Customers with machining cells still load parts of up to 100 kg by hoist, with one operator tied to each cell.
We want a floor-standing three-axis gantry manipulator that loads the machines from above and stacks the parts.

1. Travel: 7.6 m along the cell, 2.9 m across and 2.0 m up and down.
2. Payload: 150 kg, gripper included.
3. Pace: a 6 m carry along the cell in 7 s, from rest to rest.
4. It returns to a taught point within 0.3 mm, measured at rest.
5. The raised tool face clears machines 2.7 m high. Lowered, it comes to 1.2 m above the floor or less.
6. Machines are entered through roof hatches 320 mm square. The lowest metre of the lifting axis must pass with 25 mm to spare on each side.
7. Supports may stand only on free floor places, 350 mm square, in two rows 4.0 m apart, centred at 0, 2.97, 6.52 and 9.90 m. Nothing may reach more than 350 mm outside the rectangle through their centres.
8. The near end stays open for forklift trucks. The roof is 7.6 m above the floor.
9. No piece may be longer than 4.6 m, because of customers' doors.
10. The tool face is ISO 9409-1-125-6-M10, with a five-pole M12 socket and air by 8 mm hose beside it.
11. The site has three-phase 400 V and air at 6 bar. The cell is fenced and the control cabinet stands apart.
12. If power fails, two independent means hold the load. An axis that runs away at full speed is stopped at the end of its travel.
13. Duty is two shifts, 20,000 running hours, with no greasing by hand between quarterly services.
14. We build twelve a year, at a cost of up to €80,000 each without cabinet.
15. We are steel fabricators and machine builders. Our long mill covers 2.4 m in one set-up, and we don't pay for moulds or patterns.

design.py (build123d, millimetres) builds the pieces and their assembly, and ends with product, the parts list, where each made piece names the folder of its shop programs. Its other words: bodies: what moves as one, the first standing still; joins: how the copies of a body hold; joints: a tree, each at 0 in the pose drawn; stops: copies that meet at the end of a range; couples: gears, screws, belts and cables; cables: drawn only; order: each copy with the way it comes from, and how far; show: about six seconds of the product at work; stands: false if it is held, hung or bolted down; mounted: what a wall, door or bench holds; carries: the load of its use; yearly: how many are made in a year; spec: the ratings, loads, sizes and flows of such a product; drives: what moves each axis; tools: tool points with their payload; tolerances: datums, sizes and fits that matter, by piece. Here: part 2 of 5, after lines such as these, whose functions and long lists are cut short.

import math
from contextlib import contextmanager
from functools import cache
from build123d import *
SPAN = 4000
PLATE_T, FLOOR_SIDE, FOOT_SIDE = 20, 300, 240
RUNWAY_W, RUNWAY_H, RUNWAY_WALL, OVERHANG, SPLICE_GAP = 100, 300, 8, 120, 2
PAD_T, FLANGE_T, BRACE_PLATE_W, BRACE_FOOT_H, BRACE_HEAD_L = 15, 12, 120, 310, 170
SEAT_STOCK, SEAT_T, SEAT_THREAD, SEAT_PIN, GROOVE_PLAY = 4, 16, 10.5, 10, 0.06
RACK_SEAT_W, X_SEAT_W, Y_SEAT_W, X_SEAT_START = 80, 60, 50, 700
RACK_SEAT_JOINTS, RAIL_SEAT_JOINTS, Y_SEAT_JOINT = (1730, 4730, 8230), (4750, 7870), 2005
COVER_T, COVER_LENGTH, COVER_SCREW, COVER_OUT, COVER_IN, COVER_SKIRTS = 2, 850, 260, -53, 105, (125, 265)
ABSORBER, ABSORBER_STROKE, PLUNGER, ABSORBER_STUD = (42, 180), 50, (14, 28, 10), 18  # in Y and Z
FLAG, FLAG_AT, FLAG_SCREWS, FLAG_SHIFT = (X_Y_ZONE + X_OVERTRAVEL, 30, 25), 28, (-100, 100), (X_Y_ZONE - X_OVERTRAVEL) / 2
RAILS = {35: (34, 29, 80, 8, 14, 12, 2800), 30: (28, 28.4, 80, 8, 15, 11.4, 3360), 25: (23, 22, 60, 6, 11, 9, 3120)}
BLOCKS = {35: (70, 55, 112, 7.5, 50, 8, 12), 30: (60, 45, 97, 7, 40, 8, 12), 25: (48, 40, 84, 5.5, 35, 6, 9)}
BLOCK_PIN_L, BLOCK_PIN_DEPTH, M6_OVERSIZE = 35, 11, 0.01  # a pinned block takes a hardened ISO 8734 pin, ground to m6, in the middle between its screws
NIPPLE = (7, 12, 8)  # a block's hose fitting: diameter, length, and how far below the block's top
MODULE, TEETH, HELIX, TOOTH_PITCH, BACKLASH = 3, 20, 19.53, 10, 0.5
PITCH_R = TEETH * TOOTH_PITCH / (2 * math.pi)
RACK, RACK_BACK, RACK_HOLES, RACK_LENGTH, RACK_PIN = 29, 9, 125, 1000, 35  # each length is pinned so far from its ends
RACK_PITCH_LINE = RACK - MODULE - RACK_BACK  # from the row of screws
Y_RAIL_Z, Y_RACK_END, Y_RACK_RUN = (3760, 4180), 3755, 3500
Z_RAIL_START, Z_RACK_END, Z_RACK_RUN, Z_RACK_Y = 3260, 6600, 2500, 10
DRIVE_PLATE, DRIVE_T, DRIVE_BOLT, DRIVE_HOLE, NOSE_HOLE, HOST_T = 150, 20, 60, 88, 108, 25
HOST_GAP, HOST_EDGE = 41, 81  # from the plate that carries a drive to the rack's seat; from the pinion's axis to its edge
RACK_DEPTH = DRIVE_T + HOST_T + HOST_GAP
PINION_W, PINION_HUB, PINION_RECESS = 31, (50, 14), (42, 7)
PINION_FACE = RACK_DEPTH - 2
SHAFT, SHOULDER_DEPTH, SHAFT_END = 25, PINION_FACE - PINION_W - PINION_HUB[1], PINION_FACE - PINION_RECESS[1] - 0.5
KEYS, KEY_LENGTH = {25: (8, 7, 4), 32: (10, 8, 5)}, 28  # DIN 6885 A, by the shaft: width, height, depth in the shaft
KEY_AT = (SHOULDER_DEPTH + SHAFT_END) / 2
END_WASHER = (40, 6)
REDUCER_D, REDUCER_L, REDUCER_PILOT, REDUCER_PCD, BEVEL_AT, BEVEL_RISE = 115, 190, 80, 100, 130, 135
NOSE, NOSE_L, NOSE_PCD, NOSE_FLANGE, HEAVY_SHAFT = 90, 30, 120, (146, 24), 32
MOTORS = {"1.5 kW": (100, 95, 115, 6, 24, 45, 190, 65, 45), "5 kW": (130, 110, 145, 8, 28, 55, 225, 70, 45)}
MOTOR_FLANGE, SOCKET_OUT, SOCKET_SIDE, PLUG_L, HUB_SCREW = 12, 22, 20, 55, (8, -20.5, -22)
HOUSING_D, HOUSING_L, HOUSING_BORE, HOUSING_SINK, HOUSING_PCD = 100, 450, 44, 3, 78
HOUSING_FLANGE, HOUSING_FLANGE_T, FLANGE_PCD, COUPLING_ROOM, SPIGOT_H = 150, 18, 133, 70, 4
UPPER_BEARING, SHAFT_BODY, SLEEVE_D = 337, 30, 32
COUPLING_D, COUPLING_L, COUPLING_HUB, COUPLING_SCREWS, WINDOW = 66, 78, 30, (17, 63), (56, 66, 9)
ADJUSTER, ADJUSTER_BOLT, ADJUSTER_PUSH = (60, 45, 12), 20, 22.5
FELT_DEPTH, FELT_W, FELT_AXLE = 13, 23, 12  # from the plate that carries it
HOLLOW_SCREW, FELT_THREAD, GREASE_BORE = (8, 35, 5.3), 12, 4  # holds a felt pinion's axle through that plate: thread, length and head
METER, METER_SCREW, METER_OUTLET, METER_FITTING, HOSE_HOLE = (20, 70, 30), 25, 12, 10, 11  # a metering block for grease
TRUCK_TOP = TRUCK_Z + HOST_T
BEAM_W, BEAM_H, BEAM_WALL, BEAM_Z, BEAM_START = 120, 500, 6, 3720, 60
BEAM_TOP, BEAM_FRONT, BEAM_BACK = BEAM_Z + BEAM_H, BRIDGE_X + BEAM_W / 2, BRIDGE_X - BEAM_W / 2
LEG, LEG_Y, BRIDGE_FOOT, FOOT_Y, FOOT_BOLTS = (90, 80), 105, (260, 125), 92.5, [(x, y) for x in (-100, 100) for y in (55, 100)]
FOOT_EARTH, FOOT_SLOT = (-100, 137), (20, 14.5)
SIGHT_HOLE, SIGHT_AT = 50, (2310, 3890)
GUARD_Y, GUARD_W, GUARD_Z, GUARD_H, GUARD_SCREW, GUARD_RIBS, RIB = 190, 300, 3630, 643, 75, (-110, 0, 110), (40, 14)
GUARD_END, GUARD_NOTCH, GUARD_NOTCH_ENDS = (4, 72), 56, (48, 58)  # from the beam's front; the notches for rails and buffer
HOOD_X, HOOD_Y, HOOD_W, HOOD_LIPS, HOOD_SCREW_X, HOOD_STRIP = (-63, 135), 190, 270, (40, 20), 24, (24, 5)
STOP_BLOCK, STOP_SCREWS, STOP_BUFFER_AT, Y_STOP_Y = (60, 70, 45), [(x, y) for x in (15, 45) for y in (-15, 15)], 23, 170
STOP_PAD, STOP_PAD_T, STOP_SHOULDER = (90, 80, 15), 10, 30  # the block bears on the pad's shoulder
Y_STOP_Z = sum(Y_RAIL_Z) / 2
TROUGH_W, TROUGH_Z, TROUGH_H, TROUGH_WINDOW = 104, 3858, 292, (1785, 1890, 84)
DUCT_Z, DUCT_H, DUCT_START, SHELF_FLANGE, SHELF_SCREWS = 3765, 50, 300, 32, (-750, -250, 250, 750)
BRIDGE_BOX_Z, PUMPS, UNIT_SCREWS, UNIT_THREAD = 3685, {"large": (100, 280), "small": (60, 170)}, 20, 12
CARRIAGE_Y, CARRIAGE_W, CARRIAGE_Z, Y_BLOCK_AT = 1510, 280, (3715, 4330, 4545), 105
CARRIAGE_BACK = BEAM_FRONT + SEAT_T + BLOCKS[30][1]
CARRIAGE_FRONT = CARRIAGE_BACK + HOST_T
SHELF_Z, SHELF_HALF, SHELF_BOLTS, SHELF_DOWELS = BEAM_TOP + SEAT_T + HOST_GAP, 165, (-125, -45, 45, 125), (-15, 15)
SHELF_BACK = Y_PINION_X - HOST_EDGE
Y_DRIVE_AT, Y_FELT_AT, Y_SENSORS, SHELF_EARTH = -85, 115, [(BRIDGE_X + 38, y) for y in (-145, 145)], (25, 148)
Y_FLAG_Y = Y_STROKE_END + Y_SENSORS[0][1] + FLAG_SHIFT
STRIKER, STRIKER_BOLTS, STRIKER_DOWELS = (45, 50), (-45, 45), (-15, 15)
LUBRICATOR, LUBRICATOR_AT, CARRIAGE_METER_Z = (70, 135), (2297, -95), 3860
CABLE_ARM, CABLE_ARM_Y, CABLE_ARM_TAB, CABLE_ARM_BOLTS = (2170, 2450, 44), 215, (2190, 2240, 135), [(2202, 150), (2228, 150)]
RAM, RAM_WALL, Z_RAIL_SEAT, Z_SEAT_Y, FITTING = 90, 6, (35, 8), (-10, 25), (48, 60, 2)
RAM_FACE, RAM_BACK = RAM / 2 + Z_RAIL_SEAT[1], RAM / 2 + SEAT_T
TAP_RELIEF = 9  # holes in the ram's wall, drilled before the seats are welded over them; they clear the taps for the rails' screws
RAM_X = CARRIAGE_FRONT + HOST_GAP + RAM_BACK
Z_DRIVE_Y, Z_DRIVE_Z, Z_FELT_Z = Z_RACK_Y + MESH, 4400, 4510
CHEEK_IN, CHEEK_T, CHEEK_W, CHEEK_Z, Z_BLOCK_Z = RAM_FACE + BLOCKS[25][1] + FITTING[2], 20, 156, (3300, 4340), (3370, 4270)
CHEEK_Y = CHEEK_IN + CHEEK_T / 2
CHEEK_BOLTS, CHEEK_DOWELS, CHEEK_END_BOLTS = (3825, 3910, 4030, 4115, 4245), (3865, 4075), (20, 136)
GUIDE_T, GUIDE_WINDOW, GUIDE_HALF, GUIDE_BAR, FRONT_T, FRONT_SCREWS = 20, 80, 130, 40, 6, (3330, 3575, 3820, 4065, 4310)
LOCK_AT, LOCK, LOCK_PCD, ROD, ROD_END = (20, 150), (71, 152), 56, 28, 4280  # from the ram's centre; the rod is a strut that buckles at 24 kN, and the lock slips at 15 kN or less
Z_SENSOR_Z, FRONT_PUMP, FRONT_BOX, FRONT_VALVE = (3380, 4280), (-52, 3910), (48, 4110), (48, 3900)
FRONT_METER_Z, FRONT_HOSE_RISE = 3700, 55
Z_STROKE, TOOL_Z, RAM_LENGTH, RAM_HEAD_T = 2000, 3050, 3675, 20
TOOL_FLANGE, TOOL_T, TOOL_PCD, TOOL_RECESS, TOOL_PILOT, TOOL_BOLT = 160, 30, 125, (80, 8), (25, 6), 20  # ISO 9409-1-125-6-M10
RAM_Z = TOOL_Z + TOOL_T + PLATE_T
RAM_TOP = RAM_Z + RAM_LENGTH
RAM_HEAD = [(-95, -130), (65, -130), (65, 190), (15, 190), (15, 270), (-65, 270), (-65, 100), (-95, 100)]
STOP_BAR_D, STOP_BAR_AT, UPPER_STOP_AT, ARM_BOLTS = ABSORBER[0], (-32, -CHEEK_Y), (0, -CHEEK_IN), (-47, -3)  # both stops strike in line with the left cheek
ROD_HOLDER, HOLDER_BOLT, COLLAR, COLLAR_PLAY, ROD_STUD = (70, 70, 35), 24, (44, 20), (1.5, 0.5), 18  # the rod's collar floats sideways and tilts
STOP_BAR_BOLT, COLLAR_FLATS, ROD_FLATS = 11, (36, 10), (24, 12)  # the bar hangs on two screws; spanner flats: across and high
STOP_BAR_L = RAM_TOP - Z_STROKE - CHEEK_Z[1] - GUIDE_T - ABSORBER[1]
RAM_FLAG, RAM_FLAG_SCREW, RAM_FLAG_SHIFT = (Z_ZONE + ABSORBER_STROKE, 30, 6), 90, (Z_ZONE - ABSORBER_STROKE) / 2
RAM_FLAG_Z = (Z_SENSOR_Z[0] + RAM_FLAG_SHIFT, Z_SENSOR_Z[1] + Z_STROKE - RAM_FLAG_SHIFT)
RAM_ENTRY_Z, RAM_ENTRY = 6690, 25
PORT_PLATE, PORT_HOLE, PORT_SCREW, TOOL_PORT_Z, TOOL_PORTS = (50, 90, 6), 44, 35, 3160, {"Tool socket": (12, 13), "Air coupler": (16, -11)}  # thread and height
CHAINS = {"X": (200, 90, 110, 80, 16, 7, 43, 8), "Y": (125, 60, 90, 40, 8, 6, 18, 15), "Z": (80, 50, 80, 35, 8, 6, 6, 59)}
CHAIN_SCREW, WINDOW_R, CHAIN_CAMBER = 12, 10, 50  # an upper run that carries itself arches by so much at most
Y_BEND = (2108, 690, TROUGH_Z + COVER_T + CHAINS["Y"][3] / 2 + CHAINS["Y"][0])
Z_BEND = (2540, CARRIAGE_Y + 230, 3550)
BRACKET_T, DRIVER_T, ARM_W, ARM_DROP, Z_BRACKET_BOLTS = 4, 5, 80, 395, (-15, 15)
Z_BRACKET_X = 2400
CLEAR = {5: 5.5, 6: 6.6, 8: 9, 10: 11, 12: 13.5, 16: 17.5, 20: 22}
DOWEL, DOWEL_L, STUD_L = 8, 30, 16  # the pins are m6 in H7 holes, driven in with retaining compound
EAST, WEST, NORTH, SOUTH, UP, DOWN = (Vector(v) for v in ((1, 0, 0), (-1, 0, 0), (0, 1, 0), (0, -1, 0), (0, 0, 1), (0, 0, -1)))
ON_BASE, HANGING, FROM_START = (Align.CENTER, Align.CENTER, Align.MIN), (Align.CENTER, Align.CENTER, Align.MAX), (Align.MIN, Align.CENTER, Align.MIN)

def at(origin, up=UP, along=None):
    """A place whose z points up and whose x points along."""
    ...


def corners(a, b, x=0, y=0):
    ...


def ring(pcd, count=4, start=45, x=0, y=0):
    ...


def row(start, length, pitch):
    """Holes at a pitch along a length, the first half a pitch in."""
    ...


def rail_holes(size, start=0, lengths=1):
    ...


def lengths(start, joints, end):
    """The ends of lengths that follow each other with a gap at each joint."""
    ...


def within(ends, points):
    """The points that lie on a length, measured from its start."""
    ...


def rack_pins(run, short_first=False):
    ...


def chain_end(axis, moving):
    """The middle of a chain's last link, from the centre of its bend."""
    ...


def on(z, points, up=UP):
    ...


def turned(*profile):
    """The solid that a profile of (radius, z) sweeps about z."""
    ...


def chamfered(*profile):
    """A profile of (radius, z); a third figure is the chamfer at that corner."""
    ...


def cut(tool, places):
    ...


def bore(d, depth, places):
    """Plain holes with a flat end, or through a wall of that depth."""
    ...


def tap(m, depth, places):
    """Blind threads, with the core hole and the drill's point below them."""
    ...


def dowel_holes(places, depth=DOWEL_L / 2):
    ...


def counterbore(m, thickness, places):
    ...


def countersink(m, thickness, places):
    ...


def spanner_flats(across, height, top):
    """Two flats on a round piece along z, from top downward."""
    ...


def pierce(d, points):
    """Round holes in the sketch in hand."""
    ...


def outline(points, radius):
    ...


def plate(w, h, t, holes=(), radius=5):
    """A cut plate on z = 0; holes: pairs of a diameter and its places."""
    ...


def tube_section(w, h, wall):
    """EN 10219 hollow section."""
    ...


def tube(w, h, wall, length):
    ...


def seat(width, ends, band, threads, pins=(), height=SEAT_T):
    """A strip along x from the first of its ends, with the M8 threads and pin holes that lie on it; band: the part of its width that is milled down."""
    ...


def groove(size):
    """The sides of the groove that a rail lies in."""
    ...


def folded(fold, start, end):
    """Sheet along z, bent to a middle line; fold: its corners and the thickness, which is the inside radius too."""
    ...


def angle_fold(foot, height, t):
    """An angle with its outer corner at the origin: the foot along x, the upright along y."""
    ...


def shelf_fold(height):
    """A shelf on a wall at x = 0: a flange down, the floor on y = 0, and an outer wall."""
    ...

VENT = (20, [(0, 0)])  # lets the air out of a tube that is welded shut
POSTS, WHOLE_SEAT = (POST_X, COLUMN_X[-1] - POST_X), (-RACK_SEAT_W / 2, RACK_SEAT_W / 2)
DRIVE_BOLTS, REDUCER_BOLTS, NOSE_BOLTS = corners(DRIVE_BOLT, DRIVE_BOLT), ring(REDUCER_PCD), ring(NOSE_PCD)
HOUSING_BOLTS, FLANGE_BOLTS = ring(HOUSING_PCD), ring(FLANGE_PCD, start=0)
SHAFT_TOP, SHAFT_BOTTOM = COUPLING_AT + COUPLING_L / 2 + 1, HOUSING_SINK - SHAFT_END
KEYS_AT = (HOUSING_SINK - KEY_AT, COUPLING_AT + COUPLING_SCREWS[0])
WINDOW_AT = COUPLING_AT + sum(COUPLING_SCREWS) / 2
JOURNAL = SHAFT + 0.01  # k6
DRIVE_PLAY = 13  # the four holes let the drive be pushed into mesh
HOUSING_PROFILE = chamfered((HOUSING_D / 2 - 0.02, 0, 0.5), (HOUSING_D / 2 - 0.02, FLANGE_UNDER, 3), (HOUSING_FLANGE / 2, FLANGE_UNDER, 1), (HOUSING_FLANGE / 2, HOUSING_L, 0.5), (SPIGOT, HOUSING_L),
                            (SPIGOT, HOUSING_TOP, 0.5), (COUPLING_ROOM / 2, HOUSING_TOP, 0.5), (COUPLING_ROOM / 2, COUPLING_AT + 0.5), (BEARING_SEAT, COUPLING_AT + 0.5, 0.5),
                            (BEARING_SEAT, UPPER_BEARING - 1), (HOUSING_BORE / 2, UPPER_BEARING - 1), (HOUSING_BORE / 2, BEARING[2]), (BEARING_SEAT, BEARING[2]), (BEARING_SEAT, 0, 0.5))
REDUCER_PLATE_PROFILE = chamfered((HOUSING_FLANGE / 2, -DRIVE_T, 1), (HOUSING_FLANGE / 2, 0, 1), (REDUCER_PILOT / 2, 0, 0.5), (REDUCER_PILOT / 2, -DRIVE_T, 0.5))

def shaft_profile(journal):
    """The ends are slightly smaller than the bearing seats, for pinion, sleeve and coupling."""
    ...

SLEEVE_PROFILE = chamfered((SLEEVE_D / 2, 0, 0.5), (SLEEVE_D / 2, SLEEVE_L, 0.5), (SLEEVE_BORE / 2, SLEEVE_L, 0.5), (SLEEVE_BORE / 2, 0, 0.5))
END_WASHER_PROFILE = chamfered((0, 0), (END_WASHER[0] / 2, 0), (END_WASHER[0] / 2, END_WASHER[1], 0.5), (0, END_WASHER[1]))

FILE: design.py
def make_housing_plate():
    """Centres the drive housing, and holds its lower bearing by the outer ring."""
    with BuildPart() as p:
        with BuildSketch():
            RectangleRounded(DRIVE_PLATE, DRIVE_PLATE, 10)
            pierce(HOUSING_BORE, [(0, 0)])
            pierce(DRIVE_PLAY, DRIVE_BOLTS)
        extrude(amount=-DRIVE_T)
        bore(HOUSING_D, HOUSING_SINK, [at((0, 0, 0))])
        counterbore(8, DRIVE_T, on(-DRIVE_T, HOUSING_BOLTS, DOWN))
    return p.part


def make_drive_housing():
    with BuildPart() as p:
        add(turned(*HOUSING_PROFILE))
        with BuildSketch(Plane.YZ), Locations((0, WINDOW_AT)):  # the coupling is tightened through this window
            RectangleRounded(*WINDOW)
        extrude(amount=HOUSING_D, mode=Mode.SUBTRACT)
        tap(8, 20, on(0, HOUSING_BOLTS, DOWN))
        bore(8, HOUSING_FLANGE_T, on(HOUSING_L, FLANGE_BOLTS))
    return p.part


def make_reducer_plate():
    with BuildPart() as p:
        add(turned(*REDUCER_PLATE_PROFILE))
        counterbore(10, DRIVE_T, on(-DRIVE_T, REDUCER_BOLTS, DOWN))
        bore(CLEAR[8], DRIVE_T, on(0, FLANGE_BOLTS))
    return p.part


def key_shape(shaft=SHAFT):
    """Lies in a shaft along z, on its +y side."""
    width, height, depth = KEYS[shaft]
    with BuildPart() as p:
        with BuildSketch(Plane.XZ.offset(depth - shaft / 2)):
            SlotOverall(KEY_LENGTH, width, rotation=90)
        extrude(amount=-height)
    return p.part


def make_pinion_shaft():
    with BuildPart() as p:
        add(turned(*shaft_profile(JOURNAL)))
        cut(key_shape(), [at((0, 0, z)) for z in KEYS_AT])
        tap(8, 18, [at((0, 0, SHAFT_BOTTOM), DOWN)])
    return p.part


def make_shaft_sleeve():
    return turned(*SLEEVE_PROFILE)


def make_end_washer():
    with BuildPart() as p:
        add(turned(*END_WASHER_PROFILE))
        countersink(8, END_WASHER[1], [at((0, 0, END_WASHER[1]))])
    return p.part


def make_adjuster():
    """Bolted to the edge of the plate that carries a drive; its screw pushes the pinion into mesh."""
    w, h, t = ADJUSTER
    with BuildPart() as p:
        with BuildSketch():
            with Locations((0, (h - HOST_T) / 2)):
                RectangleRounded(w, h, 4)
            pierce(CLEAR[8], [(-ADJUSTER_BOLT, 0), (ADJUSTER_BOLT, 0)])
            pierce(8, [(0, ADJUSTER_PUSH)])
        extrude(amount=t)
    return p.part


# ================================================================ bridge
BEAM_L = SPAN - 2 * BEAM_START
Y_SEAT_START = BEAM_START + 10
Y_RACK_SEATS = dict(zip(("Y rack seat", "Second Y rack seat"), lengths(Y_SEAT_START, [Y_SEAT_JOINT], SPAN - Y_SEAT_START)))
Y_RAIL_START = (SPAN - RAILS[30][6]) / 2
GUARD_SCREWS, HOOD_SCREWS = ([y + d for y in (end, SPAN - end) for d in (-GUARD_SCREW, GUARD_SCREW)] for end in (GUARD_Y, HOOD_Y))
TROUGH_L, DUCT_L = BEAM_L / 2, SPAN / 2 - DUCT_START
SHELF_SCREW_DROP = 20
BACK_SCREWS = [(SPAN / 2 + s * length / 2 + y, z - SHELF_SCREW_DROP) for length, z in ((TROUGH_L, TROUGH_Z), (DUCT_L, DUCT_Z)) for s in (-1, 1) for y in SHELF_SCREWS]
TROUGH_FOLD, DUCT_FOLD = shelf_fold(TROUGH_H), shelf_fold(DUCT_H)
HOOD_FOLD = [(HOOD_X[0], -HOOD_LIPS[0]), (HOOD_X[0], COVER_T / 2), (HOOD_X[1], COVER_T / 2), (HOOD_X[1], -HOOD_LIPS[1])], COVER_T
GUARD_FOLD = [(-GUARD_W / 2, COVER_T / 2), *[(x + d * RIB[0] / 2, COVER_T / 2 + RIB[1] * (d == 0)) for x in GUARD_RIBS for d in (-1, 0, 1)], (GUARD_W / 2, COVER_T / 2)], COVER_T


def make_bridge_beam():
    """Along z from its left end; y is up, and the front is -x."""
    with BuildPart() as p:
        extrude(tube_section(BEAM_W, BEAM_H, BEAM_WALL), amount=BEAM_L)
        bore(6, BEAM_WALL, [at((BEAM_W / 2, z - BEAM_Z - BEAM_H / 2, y - BEAM_START), EAST) for y, z in BACK_SCREWS])
        bore(SIGHT_HOLE, BEAM_WALL, [at((-BEAM_W / 2, SIGHT_AT[1] - BEAM_Z - BEAM_H / 2, SIGHT_AT[0] - BEAM_START), WEST)])
    return p.part


def make_beam_cap():
    return plate(BEAM_W - BEAM_WALL, BEAM_H - BEAM_WALL, FLANGE_T, radius=1.5 * BEAM_WALL)


def make_bridge_leg():
    return tube(*LEG, BEAM_WALL, BEAM_Z - TRUCK_TOP - SEAT_T)


def make_bridge_foot():
    """Its sole is milled on the welded bridge; the slots take up an error in the span."""
    with BuildPart() as p:
        with BuildSketch():
            with Locations((0, FOOT_Y)):
                RectangleRounded(*BRIDGE_FOOT, 5)
            with Locations(*FOOT_BOLTS):
                SlotOverall(*FOOT_SLOT, rotation=90, mode=Mode.SUBTRACT)
            pierce(VENT[0], [(0, LEG_Y)])
            pierce(8, [FOOT_EARTH])
        extrude(amount=SEAT_T)
    return p.part


def make_y_rail_seat():
    """Half of a rail's seat; turned round, it is the other half."""
    return seat(Y_SEAT_W, (Y_SEAT_START, (SPAN - SPLICE_GAP) / 2), groove(30), [(y, 0) for y in rail_holes(30, Y_RAIL_START) + GUARD_SCREWS])


def y_rack_seat(name):
    racks = row(Y_RACK_END - Y_RACK_RUN, Y_RACK_RUN, RACK_HOLES)
    flags = [y + d for y in (Y_FLAG_Y, SPAN - Y_FLAG_Y) for d in FLAG_SCREWS]
    threads = [(y, -x) for x, ys in ((0, racks), (HOOD_SCREW_X, HOOD_SCREWS), (FLAG_AT, flags)) for y in ys]
    return seat(RACK_SEAT_W, Y_RACK_SEATS[name], WHOLE_SEAT, threads, [(Y_RACK_END - y, 0) for y in rack_pins(Y_RACK_RUN)])


def make_y_rack_seat():
    return y_rack_seat("Y rack seat")


def make_second_y_rack_seat():
    return y_rack_seat("Second Y rack seat")


def make_stop_pad():
    """x runs from the shoulder toward the carriage."""
    with BuildPart() as p:
        with Locations((-STOP_SHOULDER, 0, 0)):
            Box(*STOP_PAD, align=FROM_START)
        with Locations((0, 0, STOP_PAD_T)):
            Box(*STOP_PAD, align=FROM_START, mode=Mode.SUBTRACT)
        bore(8, STOP_PAD_T, on(STOP_PAD_T, STOP_SCREWS))
    return p.part


def make_stop_block():
    """The buffer stands on its +x face."""
    with BuildPart() as p:
        Box(*STOP_BLOCK, align=FROM_START)
        counterbore(8, STOP_BLOCK[2], on(STOP_BLOCK[2], STOP_SCREWS))
        tap(12, ABSORBER_STUD + 4, [at((STOP_BLOCK[0], 0, STOP_BUFFER_AT), EAST)])
    return p.part


def make_bridge_hood():
    with BuildPart() as p:
        add(folded(HOOD_FOLD, -HOOD_W / 2, HOOD_W / 2))
        bore(CLEAR[8], COVER_T, [at((HOOD_SCREW_X, COVER_T, z), NORTH) for z in (-GUARD_SCREW, GUARD_SCREW)])
    return p.part


def make_hood_strip():
    """Clamps and stiffens the hood."""
    return plate(HOOD_W, *HOOD_STRIP, [(CLEAR[8], [(-GUARD_SCREW, 0), (GUARD_SCREW, 0)])], radius=3)


def make_bridge_guard():
    with BuildPart() as p:
        add(folded(GUARD_FOLD, 0, GUARD_H))
        bore(CLEAR[8], COVER_T, [at((x, COVER_T, z - GUARD_Z), NORTH) for x in (-GUARD_SCREW, GUARD_SCREW) for z in Y_RAIL_Z])
    return p.part


def make_guard_end():
    """Closes a guard toward the carriage; x runs forward from the beam."""
    with BuildPart() as p:
        with BuildSketch():
            with Locations((sum(GUARD_END) / 2, GUARD_Z + GUARD_H / 2)):
                RectangleRounded(GUARD_END[1] - GUARD_END[0], GUARD_H, 3)
            for heights, reach in zip((Y_RAIL_Z, [Y_STOP_Z]), GUARD_NOTCH_ENDS):
                with Locations(*[(0, z) for z in heights]):
                    RectangleRounded(2 * reach, GUARD_NOTCH, 5, mode=Mode.SUBTRACT)
        extrude(amount=COVER_T)
    return p.part


def wall_shelf(fold, length):
    with BuildPart() as p:
        add(folded(fold, 0.5 - length / 2, length / 2 - 0.5))
        bore(CLEAR[6], COVER_T, [at((0, -SHELF_SCREW_DROP, z), WEST) for z in SHELF_SCREWS])
    return p.part


def make_chain_trough():
    return wall_shelf(TROUGH_FOLD, TROUGH_L)


def make_feed_trough():
    middle, x, (a, b, wide) = BEAM_START + TROUGH_L / 2, BEAM_BACK - Y_BEND[0], TROUGH_WINDOW
    with BuildPart() as p:
        add(make_chain_trough())
        bore(CLEAR[6], COVER_T, [at((x, 0, Y_BEND[1] + chain_end("Y", False) + z - middle), SOUTH) for z in (-CHAIN_SCREW, CHAIN_SCREW)])
        with BuildSketch(Plane.XZ), Locations((x, (a + b) / 2 - middle)):
            RectangleRounded(wide, b - a, WINDOW_R)
        extrude(amount=-COVER_T, mode=Mode.SUBTRACT)
    return p.part


def make_cable_duct():
    return wall_shelf(DUCT_FOLD, DUCT_L)


# ================================================================ carriage: plates keep the heights at which they stand
Y_BLOCK_BOLTS = [p for y in (-Y_BLOCK_AT, Y_BLOCK_AT) for z in Y_RAIL_Z for p in corners(BLOCKS[30][4] / 2, BLOCKS[30][4] / 2, y, z)]
Z_BLOCK_BOLTS = [p for z in Z_BLOCK_Z for p in corners(BLOCKS[25][4] / 2, BLOCKS[25][4] / 2, RAM_X - CARRIAGE_FRONT, z)]
# The carriage hangs on the upper Y blocks by a pin over each; the Z blocks lie against a pin behind each.
Y_BLOCK_PINS = [(y, Y_RAIL_Z[1] + (BLOCKS[30][0] + DOWEL) / 2) for y in (-Y_BLOCK_AT, Y_BLOCK_AT)]
# A quick stop with the ram down wrings the carriage on its Y blocks. Once they run true on their rails, each is drilled and reamed through the plate for a pin, which a cheek shuts in
Y_BLOCK_DOWELS = [(y, z) for y in (-Y_BLOCK_AT, Y_BLOCK_AT) for z in Y_RAIL_Z]
Z_BLOCK_PINS = [(RAM_X - CARRIAGE_FRONT - (BLOCKS[25][0] + DOWEL) / 2, z) for z in Z_BLOCK_Z]
Z_NIPPLE_Y = RAM_FACE + BLOCKS[25][1] - NIPPLE[2]
FRONT_HOSE_HOLES = corners(Z_NIPPLE_Y, FRONT_HOSE_RISE, 0, FRONT_METER_Z)
CARRIAGE_BOLTS = [(y, z) for y in (-CHEEK_Y, CHEEK_Y) for z in CHEEK_BOLTS]
CARRIAGE_DOWELS = [*((y, z) for y in (-CHEEK_Y, CHEEK_Y) for z in CHEEK_DOWELS), *((y, SHELF_Z + HOST_T / 2) for y in SHELF_DOWELS),
                   *((y, Y_STOP_Z) for y in STRIKER_DOWELS)]
GUIDE_BOLTS = [(x, y) for x in CHEEK_END_BOLTS for y in (-CHEEK_Y, CHEEK_Y)]
LOCK_BOLTS = ring(LOCK_PCD, 6, 0, RAM_X - CARRIAGE_FRONT + LOCK_AT[0], LOCK_AT[1])
FRONT_UNIT_SCREWS = [(y, z + d) for y, z in ((FRONT_PUMP[0], FRONT_PUMP[1] + 40), FRONT_BOX, FRONT_VALVE) for d in (-UNIT_SCREWS, UNIT_SCREWS)]
Y_DRIVER_Y, Y_DRIVER_Z = Y_BEND[1] + chain_end("Y", True) - CARRIAGE_Y, Y_BEND[2] + CHAINS["Y"][0] + CHAINS["Y"][3] / 2
Y_DRIVER_FOLD = angle_fold(55, SHELF_Z + HOST_T - Y_DRIVER_Z, BRACKET_T)
Y_DRIVER_BOLTS = (-18, 18)
Z_BRACKET_Z, Z_BRACKET_FACE = Z_BEND[2] + chain_end("Z", False), Z_BEND[0] - CHAINS["Z"][0] - CHAINS["Z"][3] / 2
Z_BRACKET_FOLD = angle_fold(58, Z_BEND[1] - CARRIAGE_Y + 40 - CHEEK_IN - CHEEK_T, BRACKET_T)


def make_carriage_plate():
    half, (low, step, high) = CARRIAGE_W / 2, CARRIAGE_Z
    with BuildPart() as p:
        extrude(outline([(-half, low), (half, low), (half, high), (-20, high), (-half, step)], 12), amount=HOST_T)
        bore(CLEAR[8], HOST_T, on(HOST_T, Y_BLOCK_BOLTS + [(y, SHELF_Z + HOST_T / 2) for y in SHELF_BOLTS]))
        bore(CLEAR[10], HOST_T, on(HOST_T, CARRIAGE_BOLTS + [(y, Y_STOP_Z) for y in STRIKER_BOLTS]))
        bore(DOWEL, HOST_T, on(HOST_T, CARRIAGE_DOWELS + Y_BLOCK_PINS + Y_BLOCK_DOWELS))
        bore(NOSE_HOLE, HOST_T, on(HOST_T, [(Z_DRIVE_Y, Z_DRIVE_Z)]))
        bore(10, HOST_T, on(HOST_T, corners(DRIVE_BOLT, DRIVE_BOLT, Z_DRIVE_Y, Z_DRIVE_Z)))
        bore(CLEAR[HOLLOW_SCREW[0]], HOST_T, on(HOST_T, [(Z_DRIVE_Y, Z_FELT_Z)]))
        tap(8, 16, [at((half, Z_DRIVE_Z + z, HOST_T / 2), EAST) for z in (-ADJUSTER_BOLT, ADJUSTER_BOLT)])
        tap(6, 13, on(0, [(y, CARRIAGE_METER_Z) for y in (-METER_SCREW, METER_SCREW)], DOWN))
    return p.part


def make_carriage_shelf():
    """x runs forward from its rear edge."""
    depth, drive = CARRIAGE_BACK - SHELF_BACK, HOST_EDGE
    with BuildPart() as p:
        with BuildSketch():
            with Locations((depth / 2, 0)):
                RectangleRounded(depth, 2 * SHELF_HALF, 10)
            pierce(NOSE_HOLE, [(drive, Y_DRIVE_AT)])
            pierce(10, corners(DRIVE_BOLT, DRIVE_BOLT, drive, Y_DRIVE_AT) + [(LUBRICATOR_AT[0] - SHELF_BACK, LUBRICATOR_AT[1])])
            pierce(CLEAR[HOLLOW_SCREW[0]], [(drive, Y_FELT_AT)])
            pierce(12, [(x - SHELF_BACK, y) for x, y in Y_SENSORS])
            pierce(8, [SHELF_EARTH])
        extrude(amount=HOST_T)
        tap(8, 24, [at((depth, y, HOST_T / 2), EAST) for y in SHELF_BOLTS])
        dowel_holes([at((depth, y, HOST_T / 2), EAST) for y in SHELF_DOWELS])
        tap(8, 18, [at((0, y, HOST_T / 2), WEST) for y in (Y_DRIVE_AT - ADJUSTER_BOLT, Y_DRIVE_AT + ADJUSTER_BOLT, *(Y_DRIVER_Y + d for d in Y_DRIVER_BOLTS))])
        tap(6, 15, on(HOST_T, [(x - SHELF_BACK, y) for x, y in CABLE_ARM_BOLTS]))
    return p.part


def make_cable_arm():
    """Carries the air hose and the signal trunk to the carriage's front, clear of the bridge's hood; they are tied to it through the holes."""
    (back, front, width), (tab_back, tab_front, tab_end) = CABLE_ARM, CABLE_ARM_TAB
    inner, outer = CABLE_ARM_Y - width / 2, CABLE_ARM_Y + width / 2
    with BuildPart() as p:
        with BuildSketch():
            add(outline([(back, inner), (tab_back, inner), (tab_back, tab_end), (tab_front, tab_end), (tab_front, inner), (front, inner), (front, outer), (back, outer)], 5))
            pierce(CLEAR[6], CABLE_ARM_BOLTS + [(x, y) for x in row(back, front - back, 70) for y in (inner + 8, outer - 8)])
        extrude(amount=BRACKET_T)
    return p.part


def make_striker():
    """Meets the buffers at both ends of the bridge."""
    with BuildPart() as p:
        Box(CARRIAGE_W, STRIKER[1], STRIKER[0], align=HANGING)
        tap(10, 24, on(0, [(y, 0) for y in STRIKER_BOLTS]))
        dowel_holes(on(0, [(y, 0) for y in STRIKER_DOWELS]))
    return p.part


def make_guide_cheek():
    """x runs forward from the carriage plate; the same piece, not turned over, serves the other side."""
    low, high = CHEEK_Z
    with BuildPart() as p:
        with BuildSketch():
            with Locations((CHEEK_W / 2, (low + high) / 2)):
                Rectangle(CHEEK_W, high - low)
            pierce(CLEAR[6], Z_BLOCK_BOLTS)
            pierce(DOWEL, Z_BLOCK_PINS)
            pierce(6, [(Z_BRACKET_X - CARRIAGE_FRONT, Z_BRACKET_Z + z) for z in Z_BRACKET_BOLTS])
        extrude(amount=CHEEK_T)
        tap(10, 23, [at((0, z, CHEEK_T / 2), WEST) for z in CHEEK_BOLTS])
        dowel_holes([at((0, z, CHEEK_T / 2), WEST) for z in CHEEK_DOWELS])
        tap(6, 13, [at((CHEEK_W, z, CHEEK_T / 2), EAST) for z in FRONT_SCREWS])
        tap(8, 18, [at((x, z, CHEEK_T / 2), way) for x in CHEEK_END_BOLTS for z, way in ((low, SOUTH), (high, NORTH))])
    return p.part


def make_fitting_plate():
    """Lies between a Z block and its cheek; it is ground to the gap that is measured there, so that the blocks carry no built-in load."""
    return plate(*FITTING, [(CLEAR[6], corners(BLOCKS[25][4] / 2, BLOCKS[25][4] / 2))], radius=3)


def guide_fork(*right_side):
    """Ties the cheeks; it is open to the back, and is pushed on round the ram."""
    w, front = GUIDE_WINDOW, CHEEK_W + GUIDE_BAR
    with BuildPart() as p:
        extrude(outline([(0, -GUIDE_HALF), (front, -GUIDE_HALF), *right_side, (0, GUIDE_HALF), (0, w), (CHEEK_W, w), (CHEEK_W, -w), (0, -w)], 10), amount=GUIDE_T)
        bore(CLEAR[8], GUIDE_T, on(GUIDE_T, GUIDE_BOLTS))
    return p.part

def make_guide_top():
    """Carries the fall arrester and takes the ram's lower stop."""
    with BuildPart() as p:
        add(guide_fork((CHEEK_W + GUIDE_BAR, 190), (95, 190), (65, GUIDE_HALF)))
        bore(CLEAR[6], GUIDE_T, on(GUIDE_T, LOCK_BOLTS))
        bore(ROD + 4, GUIDE_T, on(GUIDE_T, [(RAM_X - CARRIAGE_FRONT + LOCK_AT[0], LOCK_AT[1])]))
    return p.part


def make_guide_foot():
    """Takes the ram's upper stop."""
    return guide_fork((CHEEK_W + GUIDE_BAR, GUIDE_HALF))


def make_guide_front():
    with BuildPart() as p:
        with BuildSketch():
            with Locations((0, sum(CHEEK_Z) / 2)):
                RectangleRounded(2 * (CHEEK_IN + CHEEK_T), CHEEK_Z[1] - CHEEK_Z[0] - 2, 4)
            pierce(CLEAR[6], [(y, z) for y in (-CHEEK_Y, CHEEK_Y) for z in FRONT_SCREWS] + FRONT_UNIT_SCREWS)
            pierce(12, [(0, z) for z in Z_SENSOR_Z])  # M12 x 1
            pierce(6, [(y, FRONT_METER_Z) for y in (-METER_SCREW, METER_SCREW)])
            pierce(HOSE_HOLE, FRONT_HOSE_HOLES)
        extrude(amount=FRONT_T)
    return p.part


def make_y_chain_driver():
    with BuildPart() as p:
        add(folded(Y_DRIVER_FOLD, -30, 30))
        bore(CLEAR[8], BRACKET_T, [at((0, SHELF_Z + HOST_T / 2 - Y_DRIVER_Z, z), WEST) for z in Y_DRIVER_BOLTS])
        bore(CLEAR[6], BRACKET_T, [at((Y_BEND[0] - SHELF_BACK + BRACKET_T, 0, z), SOUTH) for z in (-CHAIN_SCREW, CHAIN_SCREW)])
    return p.part


def make_z_chain_bracket():
    with BuildPart() as p:
        add(folded(Z_BRACKET_FOLD, -25, 25))
        bore(CLEAR[6], BRACKET_T, [at((Z_BRACKET_FACE - Z_BRACKET_X, 0, z), SOUTH) for z in Z_BRACKET_BOLTS])
        bore(CLEAR[6], BRACKET_T, [at((0, Z_BEND[1] - CARRIAGE_Y - CHEEK_IN - CHEEK_T, z), WEST) for z in (-CHAIN_SCREW, CHAIN_SCREW)])
    return p.part


# ================================================================ ram: x and y from its centre
Z_RACK_SEATS = {"Z rack seat": (0, Z_RACK_RUN / 2 - SPLICE_GAP), "Second Z rack seat": (Z_RACK_RUN / 2, Z_RACK_RUN - SPLICE_GAP)}
TOOL_BOLTS = corners(TOOL_BOLT, TOOL_BOLT)
HOLDER_BOLTS, STOP_BAR_BOLTS = corners(HOLDER_BOLT, HOLDER_BOLT, *LOCK_AT), ring(2 * STOP_BAR_BOLT, 2, 0, *STOP_BAR_AT)
HOLDER_POCKET = (COLLAR[0] + 2 * COLLAR_PLAY[0], COLLAR[1] + COLLAR_PLAY[1])
HOLDER_MOUTH, HOLDER_CORNER = (HOLDER_POCKET[0] + 1, COLLAR[1] - COLLAR_FLATS[1] + 1), 6.5  # above its round mouth the pocket follows the collar's flats
COLLAR_PROFILE = chamfered((0, 0), (COLLAR[0] / 2, 0, 1), (COLLAR[0] / 2, COLLAR[1], 1), (0, COLLAR[1]))
ARM_X, ARM_Z = Z_BEND[0] + CHAINS["Z"][0] + CHAINS["Z"][3] / 2 + BRACKET_T, RAM_TOP + RAM_HEAD_T + BRACKET_T
ARM_FOLD = angle_fold(ARM_X - RAM_X - RAM_HEAD[5][0], ARM_DROP, BRACKET_T)
TOOL_DOWEL, TOOL_SPIGOT, TOOL_TOP = ring(TOOL_PCD, 1, 0), TOOL_PILOT[0] / 2 - 0.015, TOOL_T + TOOL_PILOT[1]
TOOL_PROFILE = chamfered((0, TOOL_RECESS[1]), (TOOL_RECESS[0] / 2, TOOL_RECESS[1]), (TOOL_RECESS[0] / 2, 0, 0.5), (TOOL_FLANGE / 2, 0, 1), (TOOL_FLANGE / 2, TOOL_T, 2),
                         (TOOL_SPIGOT, TOOL_T), (TOOL_SPIGOT, TOOL_TOP, 0.5), (0, TOOL_TOP))
STOP_BAR_PROFILE = chamfered((0, 0), (STOP_BAR_D / 2, 0, 1), (STOP_BAR_D / 2, STOP_BAR_L, 1), (0, STOP_BAR_L))


def make_ram_tube():
    """z from its lower end. The tool's lines go in at the top of its front, and are drawn out at the bottom to be connected."""
    front = lambda z: at((RAM / 2, 0, z - RAM_Z), EAST)
    with BuildPart() as p:
        extrude(tube_section(RAM, RAM, RAM_WALL), amount=RAM_LENGTH)
        bore(TAP_RELIEF, RAM_WALL, [at((0, s * RAM / 2, z - RAM_Z), NORTH * s) for z in rail_holes(25, Z_RAIL_START) for s in (-1, 1)])
        bore(5, RAM_WALL, [front(z + d) for z in RAM_FLAG_Z for d in (-RAM_FLAG_SCREW, RAM_FLAG_SCREW)])
        bore(6, RAM_WALL, [front(TOOL_PORT_Z + d) for d in (-PORT_SCREW, PORT_SCREW)])
        bore(PORT_HOLE, RAM_WALL, [front(TOOL_PORT_Z)])
        bore(RAM_ENTRY, RAM_WALL, [front(RAM_ENTRY_Z)])
    return p.part


def z_rack_seat(name):
    """Half of the seat: x runs down the ram, and y to its left. The racks' backs lie against the shoulder."""
    width, line = Z_SEAT_Y[1] - Z_SEAT_Y[0], sum(Z_SEAT_Y) / 2 - Z_RACK_Y
    threads, pins = ([(x, line) for x in xs] for xs in (row(0, Z_RACK_RUN, RACK_HOLES), rack_pins(Z_RACK_RUN)))
    return seat(width, Z_RACK_SEATS[name], (-width / 2, line + RACK_BACK), threads, pins)


def make_z_rack_seat():
    return z_rack_seat("Z rack seat")


def make_second_z_rack_seat():
    return z_rack_seat("Second Z rack seat")


def make_z_rail_seat():
    """Half of a rail's seat, tapped through."""
    (width, height), ends = Z_RAIL_SEAT, (0, RAILS[25][6] / 2 - SPLICE_GAP)
    with BuildPart() as p:
        add(seat(width, ends, groove(25), (), height=height))
        bore(6, height, on(height, within(ends, [(x, 0) for x in rail_holes(25)])))
    return p.part


def make_port_plate():
    """Both threads have a pitch of 1."""
    return plate(*PORT_PLATE, [(CLEAR[6], [(0, -PORT_SCREW), (0, PORT_SCREW)]), *((m, [(0, z)]) for m, z in TOOL_PORTS.values())])


def make_ram_plug():
    """The upper stop stands on its lug."""
    half, lug = RAM / 2 - 3, UPPER_STOP_AT[1] - ABSORBER[0] / 2 - 3
    with BuildPart() as p:
        extrude(outline([(-half, lug), (half, lug), (half, half), (-half, half)], 2 * RAM_WALL - 3), amount=PLATE_T)
        bore(8, PLATE_T, on(PLATE_T, TOOL_BOLTS))
        bore(12, PLATE_T, on(PLATE_T, [UPPER_STOP_AT]))
        bore(TOOL_PILOT[0], PLATE_T, on(PLATE_T, [(0, 0)]))
    return p.part


def make_tool_flange():
    """Its face is ISO 9409-1-125-6-M10."""
    deep = TOOL_RECESS[1]
    with BuildPart() as p:
        add(turned(*TOOL_PROFILE))
        countersink(8, TOOL_T - deep, on(deep, TOOL_BOLTS, DOWN))
        bore(10, TOOL_T, on(TOOL_T, ring(TOOL_PCD, 6, 30) + TOOL_DOWEL))
    return p.part


def make_ram_head():
    """The thread in its middle takes a lifting eye."""
    with BuildPart() as p:
        extrude(outline(RAM_HEAD, 8), amount=RAM_HEAD_T)
        bore(20, RAM_HEAD_T, on(RAM_HEAD_T, [(0, 0)]))
        bore(ROD + 4, RAM_HEAD_T, on(RAM_HEAD_T, [LOCK_AT]))
        bore(CLEAR[8], RAM_HEAD_T, on(RAM_HEAD_T, STOP_BAR_BOLTS))
        bore(8, RAM_HEAD_T, on(RAM_HEAD_T, HOLDER_BOLTS + [(x, Z_BEND[1] - CARRIAGE_Y) for x in ARM_BOLTS]))
    return p.part


def make_stop_bar():
    with BuildPart() as p:
        add(turned(*STOP_BAR_PROFILE))
        tap(8, 18, on(STOP_BAR_L, [(-STOP_BAR_BOLT, 0), (STOP_BAR_BOLT, 0)]))
        tap(12, ABSORBER_STUD + 4, [at((0, 0, 0), DOWN)])
    return p.part


def holder_outline():
    with BuildSketch() as shape:
        Circle(HOLDER_POCKET[0] / 2)
        Rectangle(ROD_HOLDER[0], COLLAR_FLATS[0] + 2 * COLLAR_PLAY[0], mode=Mode.INTERSECT)
        fillet([corner for corner in shape.vertices() if abs(corner.Y) > 1], HOLDER_CORNER)
    return shape.sketch


def make_rod_holder():
    """Keeps the rod's collar captive on the ram's head, and from turning."""
    with BuildPart() as p:
        Box(*ROD_HOLDER, align=ON_BASE)
        bore(*HOLDER_MOUTH, [at((0, 0, 0), DOWN)])
        extrude(holder_outline(), amount=HOLDER_POCKET[1], mode=Mode.SUBTRACT)
        bore(CLEAR[8], ROD_HOLDER[2], on(ROD_HOLDER[2], corners(HOLDER_BOLT, HOLDER_BOLT)))
    return p.part


def make_rod_collar():
    with BuildPart() as p:
        add(turned(*COLLAR_PROFILE))
        bore(16, COLLAR[1], [at((0, 0, COLLAR[1]))])
        spanner_flats(*COLLAR_FLATS, COLLAR[1])
    return p.part


def make_ram_flag():
    with BuildPart() as p:
        add(plate(*RAM_FLAG, radius=3))
        countersink(5, RAM_FLAG[2], on(RAM_FLAG[2], [(-RAM_FLAG_SCREW, 0), (RAM_FLAG_SCREW, 0)]))
    return p.part


def make_chain_arm():
    """Its outer corner is at the origin: x runs back to the ram, y down along the chain."""
    with BuildPart() as p:
        add(folded(ARM_FOLD, -ARM_W / 2, ARM_W / 2))
        bore(CLEAR[8], BRACKET_T, [at((ARM_X - RAM_X - x, 0, 0), SOUTH) for x in ARM_BOLTS])
        bore(CLEAR[6], BRACKET_T, [at((0, ARM_Z - Z_BEND[2] - chain_end("Z", True) + y, 0), WEST) for y in (-CHAIN_SCREW, CHAIN_SCREW)])
    return p.part


# ================================================================ bought parts
HEX_FLATS = {5: 8, 8: 13, 12: 18, 16: 24, 20: 30}


def hexagon(across, z, height, mode=Mode.ADD):
    with BuildSketch(Plane.XY.offset(z)) as flats:
        RegularPolygon(across / 2, 6, major_radius=False)
    extrude(flats.sketch, amount=height, mode=mode)


def make_screw(standard, m, length):
    """The head bears on z = 0, and the shank points down."""
    socket = {5: 4, 6: 5, 8: 6, 10: 8, 12: 10, 16: 14}.get(m)
    with BuildPart() as p:
        Cylinder(m / 2, length, align=HANGING)
        if standard == "ISO4762":
            Cylinder({6: 10, 8: 13, 10: 16, 12: 18, 16: 24}[m] / 2, m, align=ON_BASE)
            hexagon(socket, m, -0.55 * m, Mode.SUBTRACT)
        elif standard == "ISO4017":
            hexagon(HEX_FLATS[m], 0, {8: 5.3, 12: 7.5, 16: 10}[m])
        elif standard == "ISO7380":
            r = {5: 9.5, 6: 10.5, 8: 14}[m] / 2
            add(turned((0, 0), (r, 0), (r, 0.1 * m), (0.8 * r, 0.35 * m), (0.45 * r, 0.55 * m), (0, 0.55 * m)))
            hexagon(socket - 1, 0.55 * m, -0.3 * m, Mode.SUBTRACT)
        elif standard == "ISO10642":
            add(turned((0, 0), (1.12 * m, 0), (m / 2, -0.62 * m), (0, -0.62 * m)))
            hexagon(socket - 1, 0, -0.4 * m, Mode.SUBTRACT)
        elif standard == "ISO4026":
            hexagon(m / 2, 0, -0.6 * m, Mode.SUBTRACT)
    return p.part


def make_nut(m, height):
    with BuildPart() as p:
        hexagon(HEX_FLATS[m], 0, height)
        bore(m, height, [at((0, 0, height))])
    return p.part


def make_ring(inside, outside, height):
    """A washer, or a ring of a bearing."""
    return turned((inside / 2, 0), (outside / 2, 0), (outside / 2, height), (inside / 2, height))


def make_dowel(d=DOWEL, length=DOWEL_L):
    r = d / 2
    return turned((0, 0), (r - 0.8, 0), (r, 0.8), (r, length - 0.8), (r - 0.8, length), (0, length))


def make_clinch_stud():
    """M5; its head sinks flush into the tray's floor."""
    return turned(*chamfered((0, 0), (2.5, 0), (2.5, STUD_L, 0.6), (0, STUD_L)))


def make_key():
    return key_shape()


def rail_section(size, play=0):
    w, h = RAILS[size][0] / 2 + play, RAILS[size][1]
    half = [(w, 0), (w, 0.36 * h + play), (w - 3, 0.36 * h + 3 + play), (w - 3, 0.78 * h - 3 - play), (w, 0.78 * h - play), (w, h - 2 + play), (w - 2, h + play)]
    with BuildSketch(Plane.YZ) as section:
        Polygon(*half, *[(-y, z) for y, z in half[::-1]], align=None)
    return section.sketch


def make_rail(size):
    """Its ends are chamfered, to lead into the blocks' seals."""
    _, h, _, m, head, deep, length = RAILS[size]
    with BuildPart() as p:
        extrude(rail_section(size), amount=length)
        chamfer([edge for edge in p.edges().filter_by(Axis.X, reverse=True) if edge.center().Z > 0.1], 0.5)
        cut(turned((0, 0), (head / 2, 0), (head / 2, -deep), (m / 2 + 0.5, -deep), (m / 2 + 0.5, -h), (0, -h)), on(h, [(x, 0) for x in rail_holes(size)]))
    return p.part


def make_block(size, pinned=False):
    """With its end seals, and the fitting for its grease hose toward +x; the balls are not drawn."""
    w, h, length, gap, spacing, m, deep = BLOCKS[size]
    with BuildPart() as p:
        with Locations((0, 0, gap)):
            Box(0.72 * length, w, h - gap, align=ON_BASE)
            Box(length, w - 2, h - gap - 1, align=ON_BASE)
        with Locations(at((length / 2, 0, h - NIPPLE[2]), EAST)):
            Cylinder(NIPPLE[0] / 2, NIPPLE[1], align=ON_BASE)
        extrude(rail_section(size, 0.03), amount=length, both=True, mode=Mode.SUBTRACT)
        bore(m, deep, on(h, corners(spacing / 2, spacing / 2)))
        if pinned:
            bore(DOWEL, BLOCK_PIN_DEPTH + 1, on(h, [(0, 0)]))
    return p.part


def make_rack(length):
    """Teeth toward -y, screws along y = 0. The ends follow the teeth, so that lengths butt in the middle of a gap."""
    lean, flank = math.tan(math.radians(HELIX)), math.tan(math.radians(21))
    root, tip = 1.25 * MODULE, -MODULE
    tooth = [(TOOTH_PITCH / 2 + s * (TOOTH_PITCH / 4 + y * flank), y - RACK_PITCH_LINE) for s, y in ((-1, root), (-1, tip), (1, tip), (1, root))]
    teeth = [(x + k * TOOTH_PITCH, y) for k in range(length // TOOTH_PITCH) for x, y in tooth]
    with BuildPart() as p:
        with BuildSketch(Plane((-lean * RACK / 2, 0, 0))):
            Polygon((0.05, RACK_BACK), (0.05, tooth[0][1]), *teeth, (length - 0.05, tooth[0][1]), (length - 0.05, RACK_BACK), align=None)
        extrude(amount=RACK * math.hypot(1, lean), dir=Vector(lean, 0, 1).normalized())
        cut(turned((0, 0), (7, 0), (7, -12), (4.5, -12), (4.5, -RACK), (0, -RACK)), on(RACK, [(x, 0) for x in row(0, length, RACK_HOLES)]))
        bore(DOWEL, RACK, on(RACK, [(RACK_PIN, 0), (length - RACK_PIN, 0)]))
    return p.part


def keyed_bore(shaft, z, length):
    width, height, depth = KEYS[shaft]
    with Locations((0, 0, z)):
        Cylinder(shaft / 2, length, align=ON_BASE, mode=Mode.SUBTRACT)
        Box(width, shaft / 2 + height - depth + 0.3, length, align=(Align.CENTER, Align.MIN, Align.MIN), mode=Mode.SUBTRACT)


def helical_teeth(face, width, backlash):
    """In the drive's frame, from so far below its origin, with a tooth toward the rack at half the rack's height."""
    pressure, twist = math.radians(21), math.degrees(math.tan(math.radians(HELIX)) / PITCH_R)
    base, involute = PITCH_R * math.cos(pressure), lambda a: math.tan(a) - a
    half = lambda r: (TOOTH_PITCH / 2 - backlash) / 2 / PITCH_R + involute(pressure) - involute(math.acos(min(base / r, 1)))
    root, tip = PITCH_R - 1.25 * MODULE, PITCH_R + MODULE
    flank = [(root, half(root) - 0.008), (PITCH_R, half(PITCH_R)), (tip, half(tip))]
    first = 90 + twist * (face - RACK_DEPTH + RACK / 2)
    point = lambda k, r, a: Vector(r, 0).rotate(Axis.Z, first + 360 * k / TEETH + math.degrees(a))
    with BuildSketch(Plane.XY.offset(-face)) as teeth:
        with BuildLine():
            for k in range(TEETH):
                rising, falling = [point(k, r, -a) for r, a in flank], [point(k, r, a) for r, a in flank[::-1]]
                ThreePointArc(*rising)
                Line(rising[-1], falling[0])
                ThreePointArc(*falling)
                Line(falling[-1], point(k + 1, root, -flank[0][1]))
        make_face()
    return Solid.extrude_linear_with_rotation(teeth.sketch.faces()[0], (0, 0, -face), (0, 0, width), -twist * width)


def make_pinion(shaft):
    with BuildPart() as p:
        add(helical_teeth(PINION_FACE, PINION_W, BACKLASH))
        with Locations((0, 0, -SHOULDER_DEPTH)):
            Cylinder(PINION_HUB[0] / 2, PINION_HUB[1], align=HANGING)
        bore(*PINION_RECESS, [at((0, 0, -PINION_FACE), DOWN)])
        keyed_bore(shaft, -PINION_FACE, PINION_FACE)
    return p.part


FELT_TOP = -DRIVE_T - HOST_T - FELT_DEPTH


def make_felt_roller():
    """A pinion of felt that runs in the rack without backlash, and wipes grease on its flanks."""
    with BuildPart() as p:
        add(helical_teeth(FELT_W - FELT_TOP, FELT_W, 0))
        bore(FELT_AXLE + 0.1, FELT_W, [at((0, 0, FELT_TOP))])
    return p.part


def make_felt_axle():
    """In the drive's frame. The grease goes down its bore, and out into the felt through a cross hole."""
    under, end, r = -DRIVE_T - HOST_T, FELT_TOP - FELT_W - 0.1, FELT_AXLE / 2
    with BuildPart() as p:
        add(turned((0, under), (r, under), (r, end), (9, end), (9, end - 3), (0, end - 3)))
        hexagon(19, under, 0.1 - FELT_DEPTH)
        tap(HOLLOW_SCREW[0], FELT_THREAD, [at((0, 0, under))])
        bore(GREASE_BORE, FELT_DEPTH + FELT_W / 2 + 2, [at((0, 0, under))])
        bore(3, FELT_AXLE, [at((r, 0, FELT_TOP - FELT_W / 2), EAST)])
    return p.part


def make_hollow_screw():
    """Leads the grease from the hose into a felt pinion's axle. With it out, a worn pinion and its axle come away sideways."""
    m, length, head = HOLLOW_SCREW
    with BuildPart() as p:
        Cylinder(m / 2, length, align=HANGING)
        hexagon(HEX_FLATS[m], 0, head)
        bore(GREASE_BORE, head + length, [at((0, 0, head))])
    return p.part


def slit(radius, z, length, screws):
    """Slits a hub on its -y side, with M6 clamp screws along x at the given heights."""
    x, y, _ = HUB_SCREW
    with Locations((0, 0, z)):
        Box(2, radius, length, align=(Align.CENTER, Align.MAX, Align.MIN), mode=Mode.SUBTRACT)
    bore(6, 2 * radius, [at((x, y, h), EAST) for h in screws])
    bore(CLEAR[6], x, [at((x, y, h), EAST) for h in screws])
    bore(11, radius, [at((x, y, h), WEST) for h in screws])


def make_coupling():
    """Two keyed clamp hubs and a steel bellows between them, which is drawn thick."""
    r, low, high = COUPLING_D / 2, COUPLING_HUB, COUPLING_L - COUPLING_HUB
    folds = [(r - 1 - 5 * (k % 2 == 0), low + (high - low) * k / 8) for k in range(9)]
    with BuildPart() as p:
        add(turned((0, 0), (SLEEVE_D / 2, 0), (SLEEVE_D / 2, 2), (r, 2), (r, low), *folds, (r, high), (r, COUPLING_L), (0, COUPLING_L), (0, high),
                   (r - 9, high), (r - 9, low), (0, low)))
        keyed_bore(SHAFT, 0, COUPLING_L)
        slit(r, 0, low - 3, COUPLING_SCREWS[:1])
        slit(r, high + 3, low - 3, COUPLING_SCREWS[1:])
    return p.part


# The reducers: ring 84, planets 36 and sun 12 give 8:1. Their teeth are left off
RING_D, SUN_D, GEARS_AT, HUB_D = 84, 12, (48, 68), 60
# The outputs, plain and heavy: pilot, its length, bolts, shaft, bearing, and where the two bearings stand.
OUTPUTS = {"plain": (REDUCER_PILOT, 4, REDUCER_BOLTS, SHAFT, (35, 72, 17), (2, 21)), "heavy": (NOSE, NOSE_L, NOSE_BOLTS, HEAVY_SHAFT, (40, 75, 26), (-28, 12))}


def output_stage(output, length):
    pilot, nose, bolts, _, (small, large, wide), (front, rear) = OUTPUTS[output]
    r, spigot, seal = REDUCER_D / 2, pilot / 2 - 0.015, small / 2 + 0.05
    if output == "heavy":
        with BuildSketch() as flange:
            Rectangle(REDUCER_D + 2, REDUCER_D + 2)
            Circle(NOSE_FLANGE[0] / 2, mode=Mode.INTERSECT)
            Circle(spigot, mode=Mode.SUBTRACT)
        extrude(flange.sketch, amount=NOSE_FLANGE[1])
    add(turned((seal, -nose), (spigot - 0.5, -nose), (spigot, 0.5 - nose), (spigot, 0), (r - 1, 0), (r, 1), (r, 38), (r - 1.5, 39), (r - 1.5, 69), (r, 70), (r, length), (10.05, length),
               (10.05, 70), (RING_D / 2 + 0.2, 70), (RING_D / 2 + 0.2, rear + wide), (large / 2, rear + wide), (large / 2, rear), (large / 2 - 3, rear), (large / 2 - 3, front + wide),
               (large / 2, front + wide), (large / 2, front), (seal, front)))
    bore(10, 20, on(0, bolts, DOWN))


def motor_adapter(motor, height):
    """Below a motor's flange at z = 0, with the way in to the hub's screw."""
    frame, pilot, pcd, m = MOTORS[motor][:4]
    with BuildPart() as p:
        with BuildSketch():
            RectangleRounded(frame, frame, 8)
        extrude(amount=-height)
        bore(pilot, 4, [at((0, 0, 0))])
        bore(HUB_D + 8, height, [at((0, 0, 0))])
        bore(m, 18, on(0, ring(pcd)))
        bore(13, frame / 2, [at((frame / 2, HUB_SCREW[1], HUB_SCREW[2]), EAST)])
    return p.part


def make_reducer_case(output):
    with BuildPart() as p:
        output_stage(output, REDUCER_L - 60)
        with Locations((0, 0, REDUCER_L)):
            add(motor_adapter("1.5 kW", 60))
    return p.part


Z_MOTOR_PLACE = at((-BEVEL_RISE, 0, BEVEL_AT), WEST, SOUTH) * Rot(0, 0, 90)


def make_angle_reducer_case():
    with BuildPart() as p:
        output_stage("heavy", BEVEL_AT - 52)
        with Locations((0, 0, BEVEL_AT)):
            Box(104, 104, 104)
        with Locations(Z_MOTOR_PLACE):
            add(motor_adapter("5 kW", 60))
            add(turned((0, -60), (48, -60), (48, 50 - BEVEL_RISE), (0, 50 - BEVEL_RISE)))
        with Locations((0, 0, BEVEL_AT)):
            Box(60, 60, 60, mode=Mode.SUBTRACT)
        bore(20.1, 60, [at((0, 0, BEVEL_AT))])
        bore(20.1, BEVEL_RISE, [Z_MOTOR_PLACE])
    return p.part


def make_reducer_carrier(output):
    """The output shaft with its key, and the three planets."""
    (low, high), shaft, journal = GEARS_AT, OUTPUTS[output][3], OUTPUTS[output][4][0] / 2 - 0.02
    with BuildPart() as p:
        add(turned((0, -SHAFT_END), (shaft / 2 - 1, -SHAFT_END), (shaft / 2 - 0.01, 1 - SHAFT_END), (shaft / 2 - 0.01, -SHOULDER_DEPTH), (journal, -SHOULDER_DEPTH),
                   (journal, 38.05), (24, 38.05), (24, 40), (38, 40), (38, low - 1), (0, low - 1)))
        with Locations(*on(low - 1, ring((RING_D + SUN_D) / 2, 3, 0))):
            Cylinder(6, high - low + 2, align=ON_BASE)
        with Locations(*on(low, ring((RING_D + SUN_D) / 2, 3, 0))):
            Cylinder((RING_D - SUN_D) / 4 - 0.1, high - low, align=ON_BASE)
        with Locations((0, 0, -KEY_AT)):
            add(key_shape(shaft))
        bore(8, 20, [at((0, 0, -SHAFT_END), DOWN)])
    return p.part


def clamp_hub(motor, top):
    shaft, length = MOTORS[motor][4:6]
    with Locations((0, 0, top - 5)):
        Cylinder(HUB_D / 2, 54.95, align=HANGING)
    bore(shaft, length + 1, [at((0, 0, top))])
    slit(HUB_D / 2, top - length, length, [top + HUB_SCREW[2]])


def sun_shaft(top):
    add(turned((0, GEARS_AT[0]), (SUN_D / 2 - 0.1, GEARS_AT[0]), (SUN_D / 2 - 0.1, 69.2), (14, 69.2), (14, 69.95), (10, 69.95), (10, top), (0, top)))


def make_reducer_sun():
    with BuildPart() as p:
        sun_shaft(REDUCER_L - 58)
        clamp_hub("1.5 kW", REDUCER_L)
    return p.part


def make_angle_reducer_sun():
    with BuildPart() as p:
        sun_shaft(BEVEL_AT - 27)
        add(turned((0, BEVEL_AT - 29.95), (24, BEVEL_AT - 29.95), (26.8, BEVEL_AT - 27), (14.8, BEVEL_AT - 15), (0, BEVEL_AT - 15)))
    return p.part


def make_bevel_pinion():
    """In the motor's frame."""
    apex = -BEVEL_RISE
    with BuildPart() as p:
        add(turned((0, -58), (10, -58), (10, apex + 29.95), (24, apex + 29.95), (26.8, apex + 27), (14.8, apex + 15), (0, apex + 15)))
        clamp_hub("5 kW", 0)
    return p.part


# The motors stand on z = 0 with the shaft down, and their sockets on the -y side.
MOTOR_BEARING, BEARING_LID = (30, 55, 13), 4


def socket_place(motor, encoder):
    """The mouth of the power or the encoder socket, which looks down."""
    frame, *_, case, brake, cap = MOTORS[motor]
    return (-SOCKET_SIDE if encoder else SOCKET_SIDE, -frame / 2 - SOCKET_OUT, (case + brake + cap / 2 if encoder else case - 25) - 32)


def angle_socket(motor, encoder, root):
    x, y, z = socket_place(motor, encoder)
    with Locations((x, y - 13, z + 19)):
        Box(26, -y + 13 - root, 26, align=(Align.CENTER, Align.MIN, Align.MIN))
    with Locations((x, y, z)):
        Cylinder(11.5, 19, align=ON_BASE)


def motor_section(motor):
    """A square, relieved at its corners for the four screws."""
    frame, _, pcd, m = MOTORS[motor][:4]
    relief = frame / 2 - pcd / 8 ** 0.5 + m + 1
    with BuildSketch() as section:
        Rectangle(frame, frame)
        with Locations(*corners(frame / 2, frame / 2)):
            RectangleRounded(2 * relief, 2 * relief, m, mode=Mode.SUBTRACT)
    return section.sketch
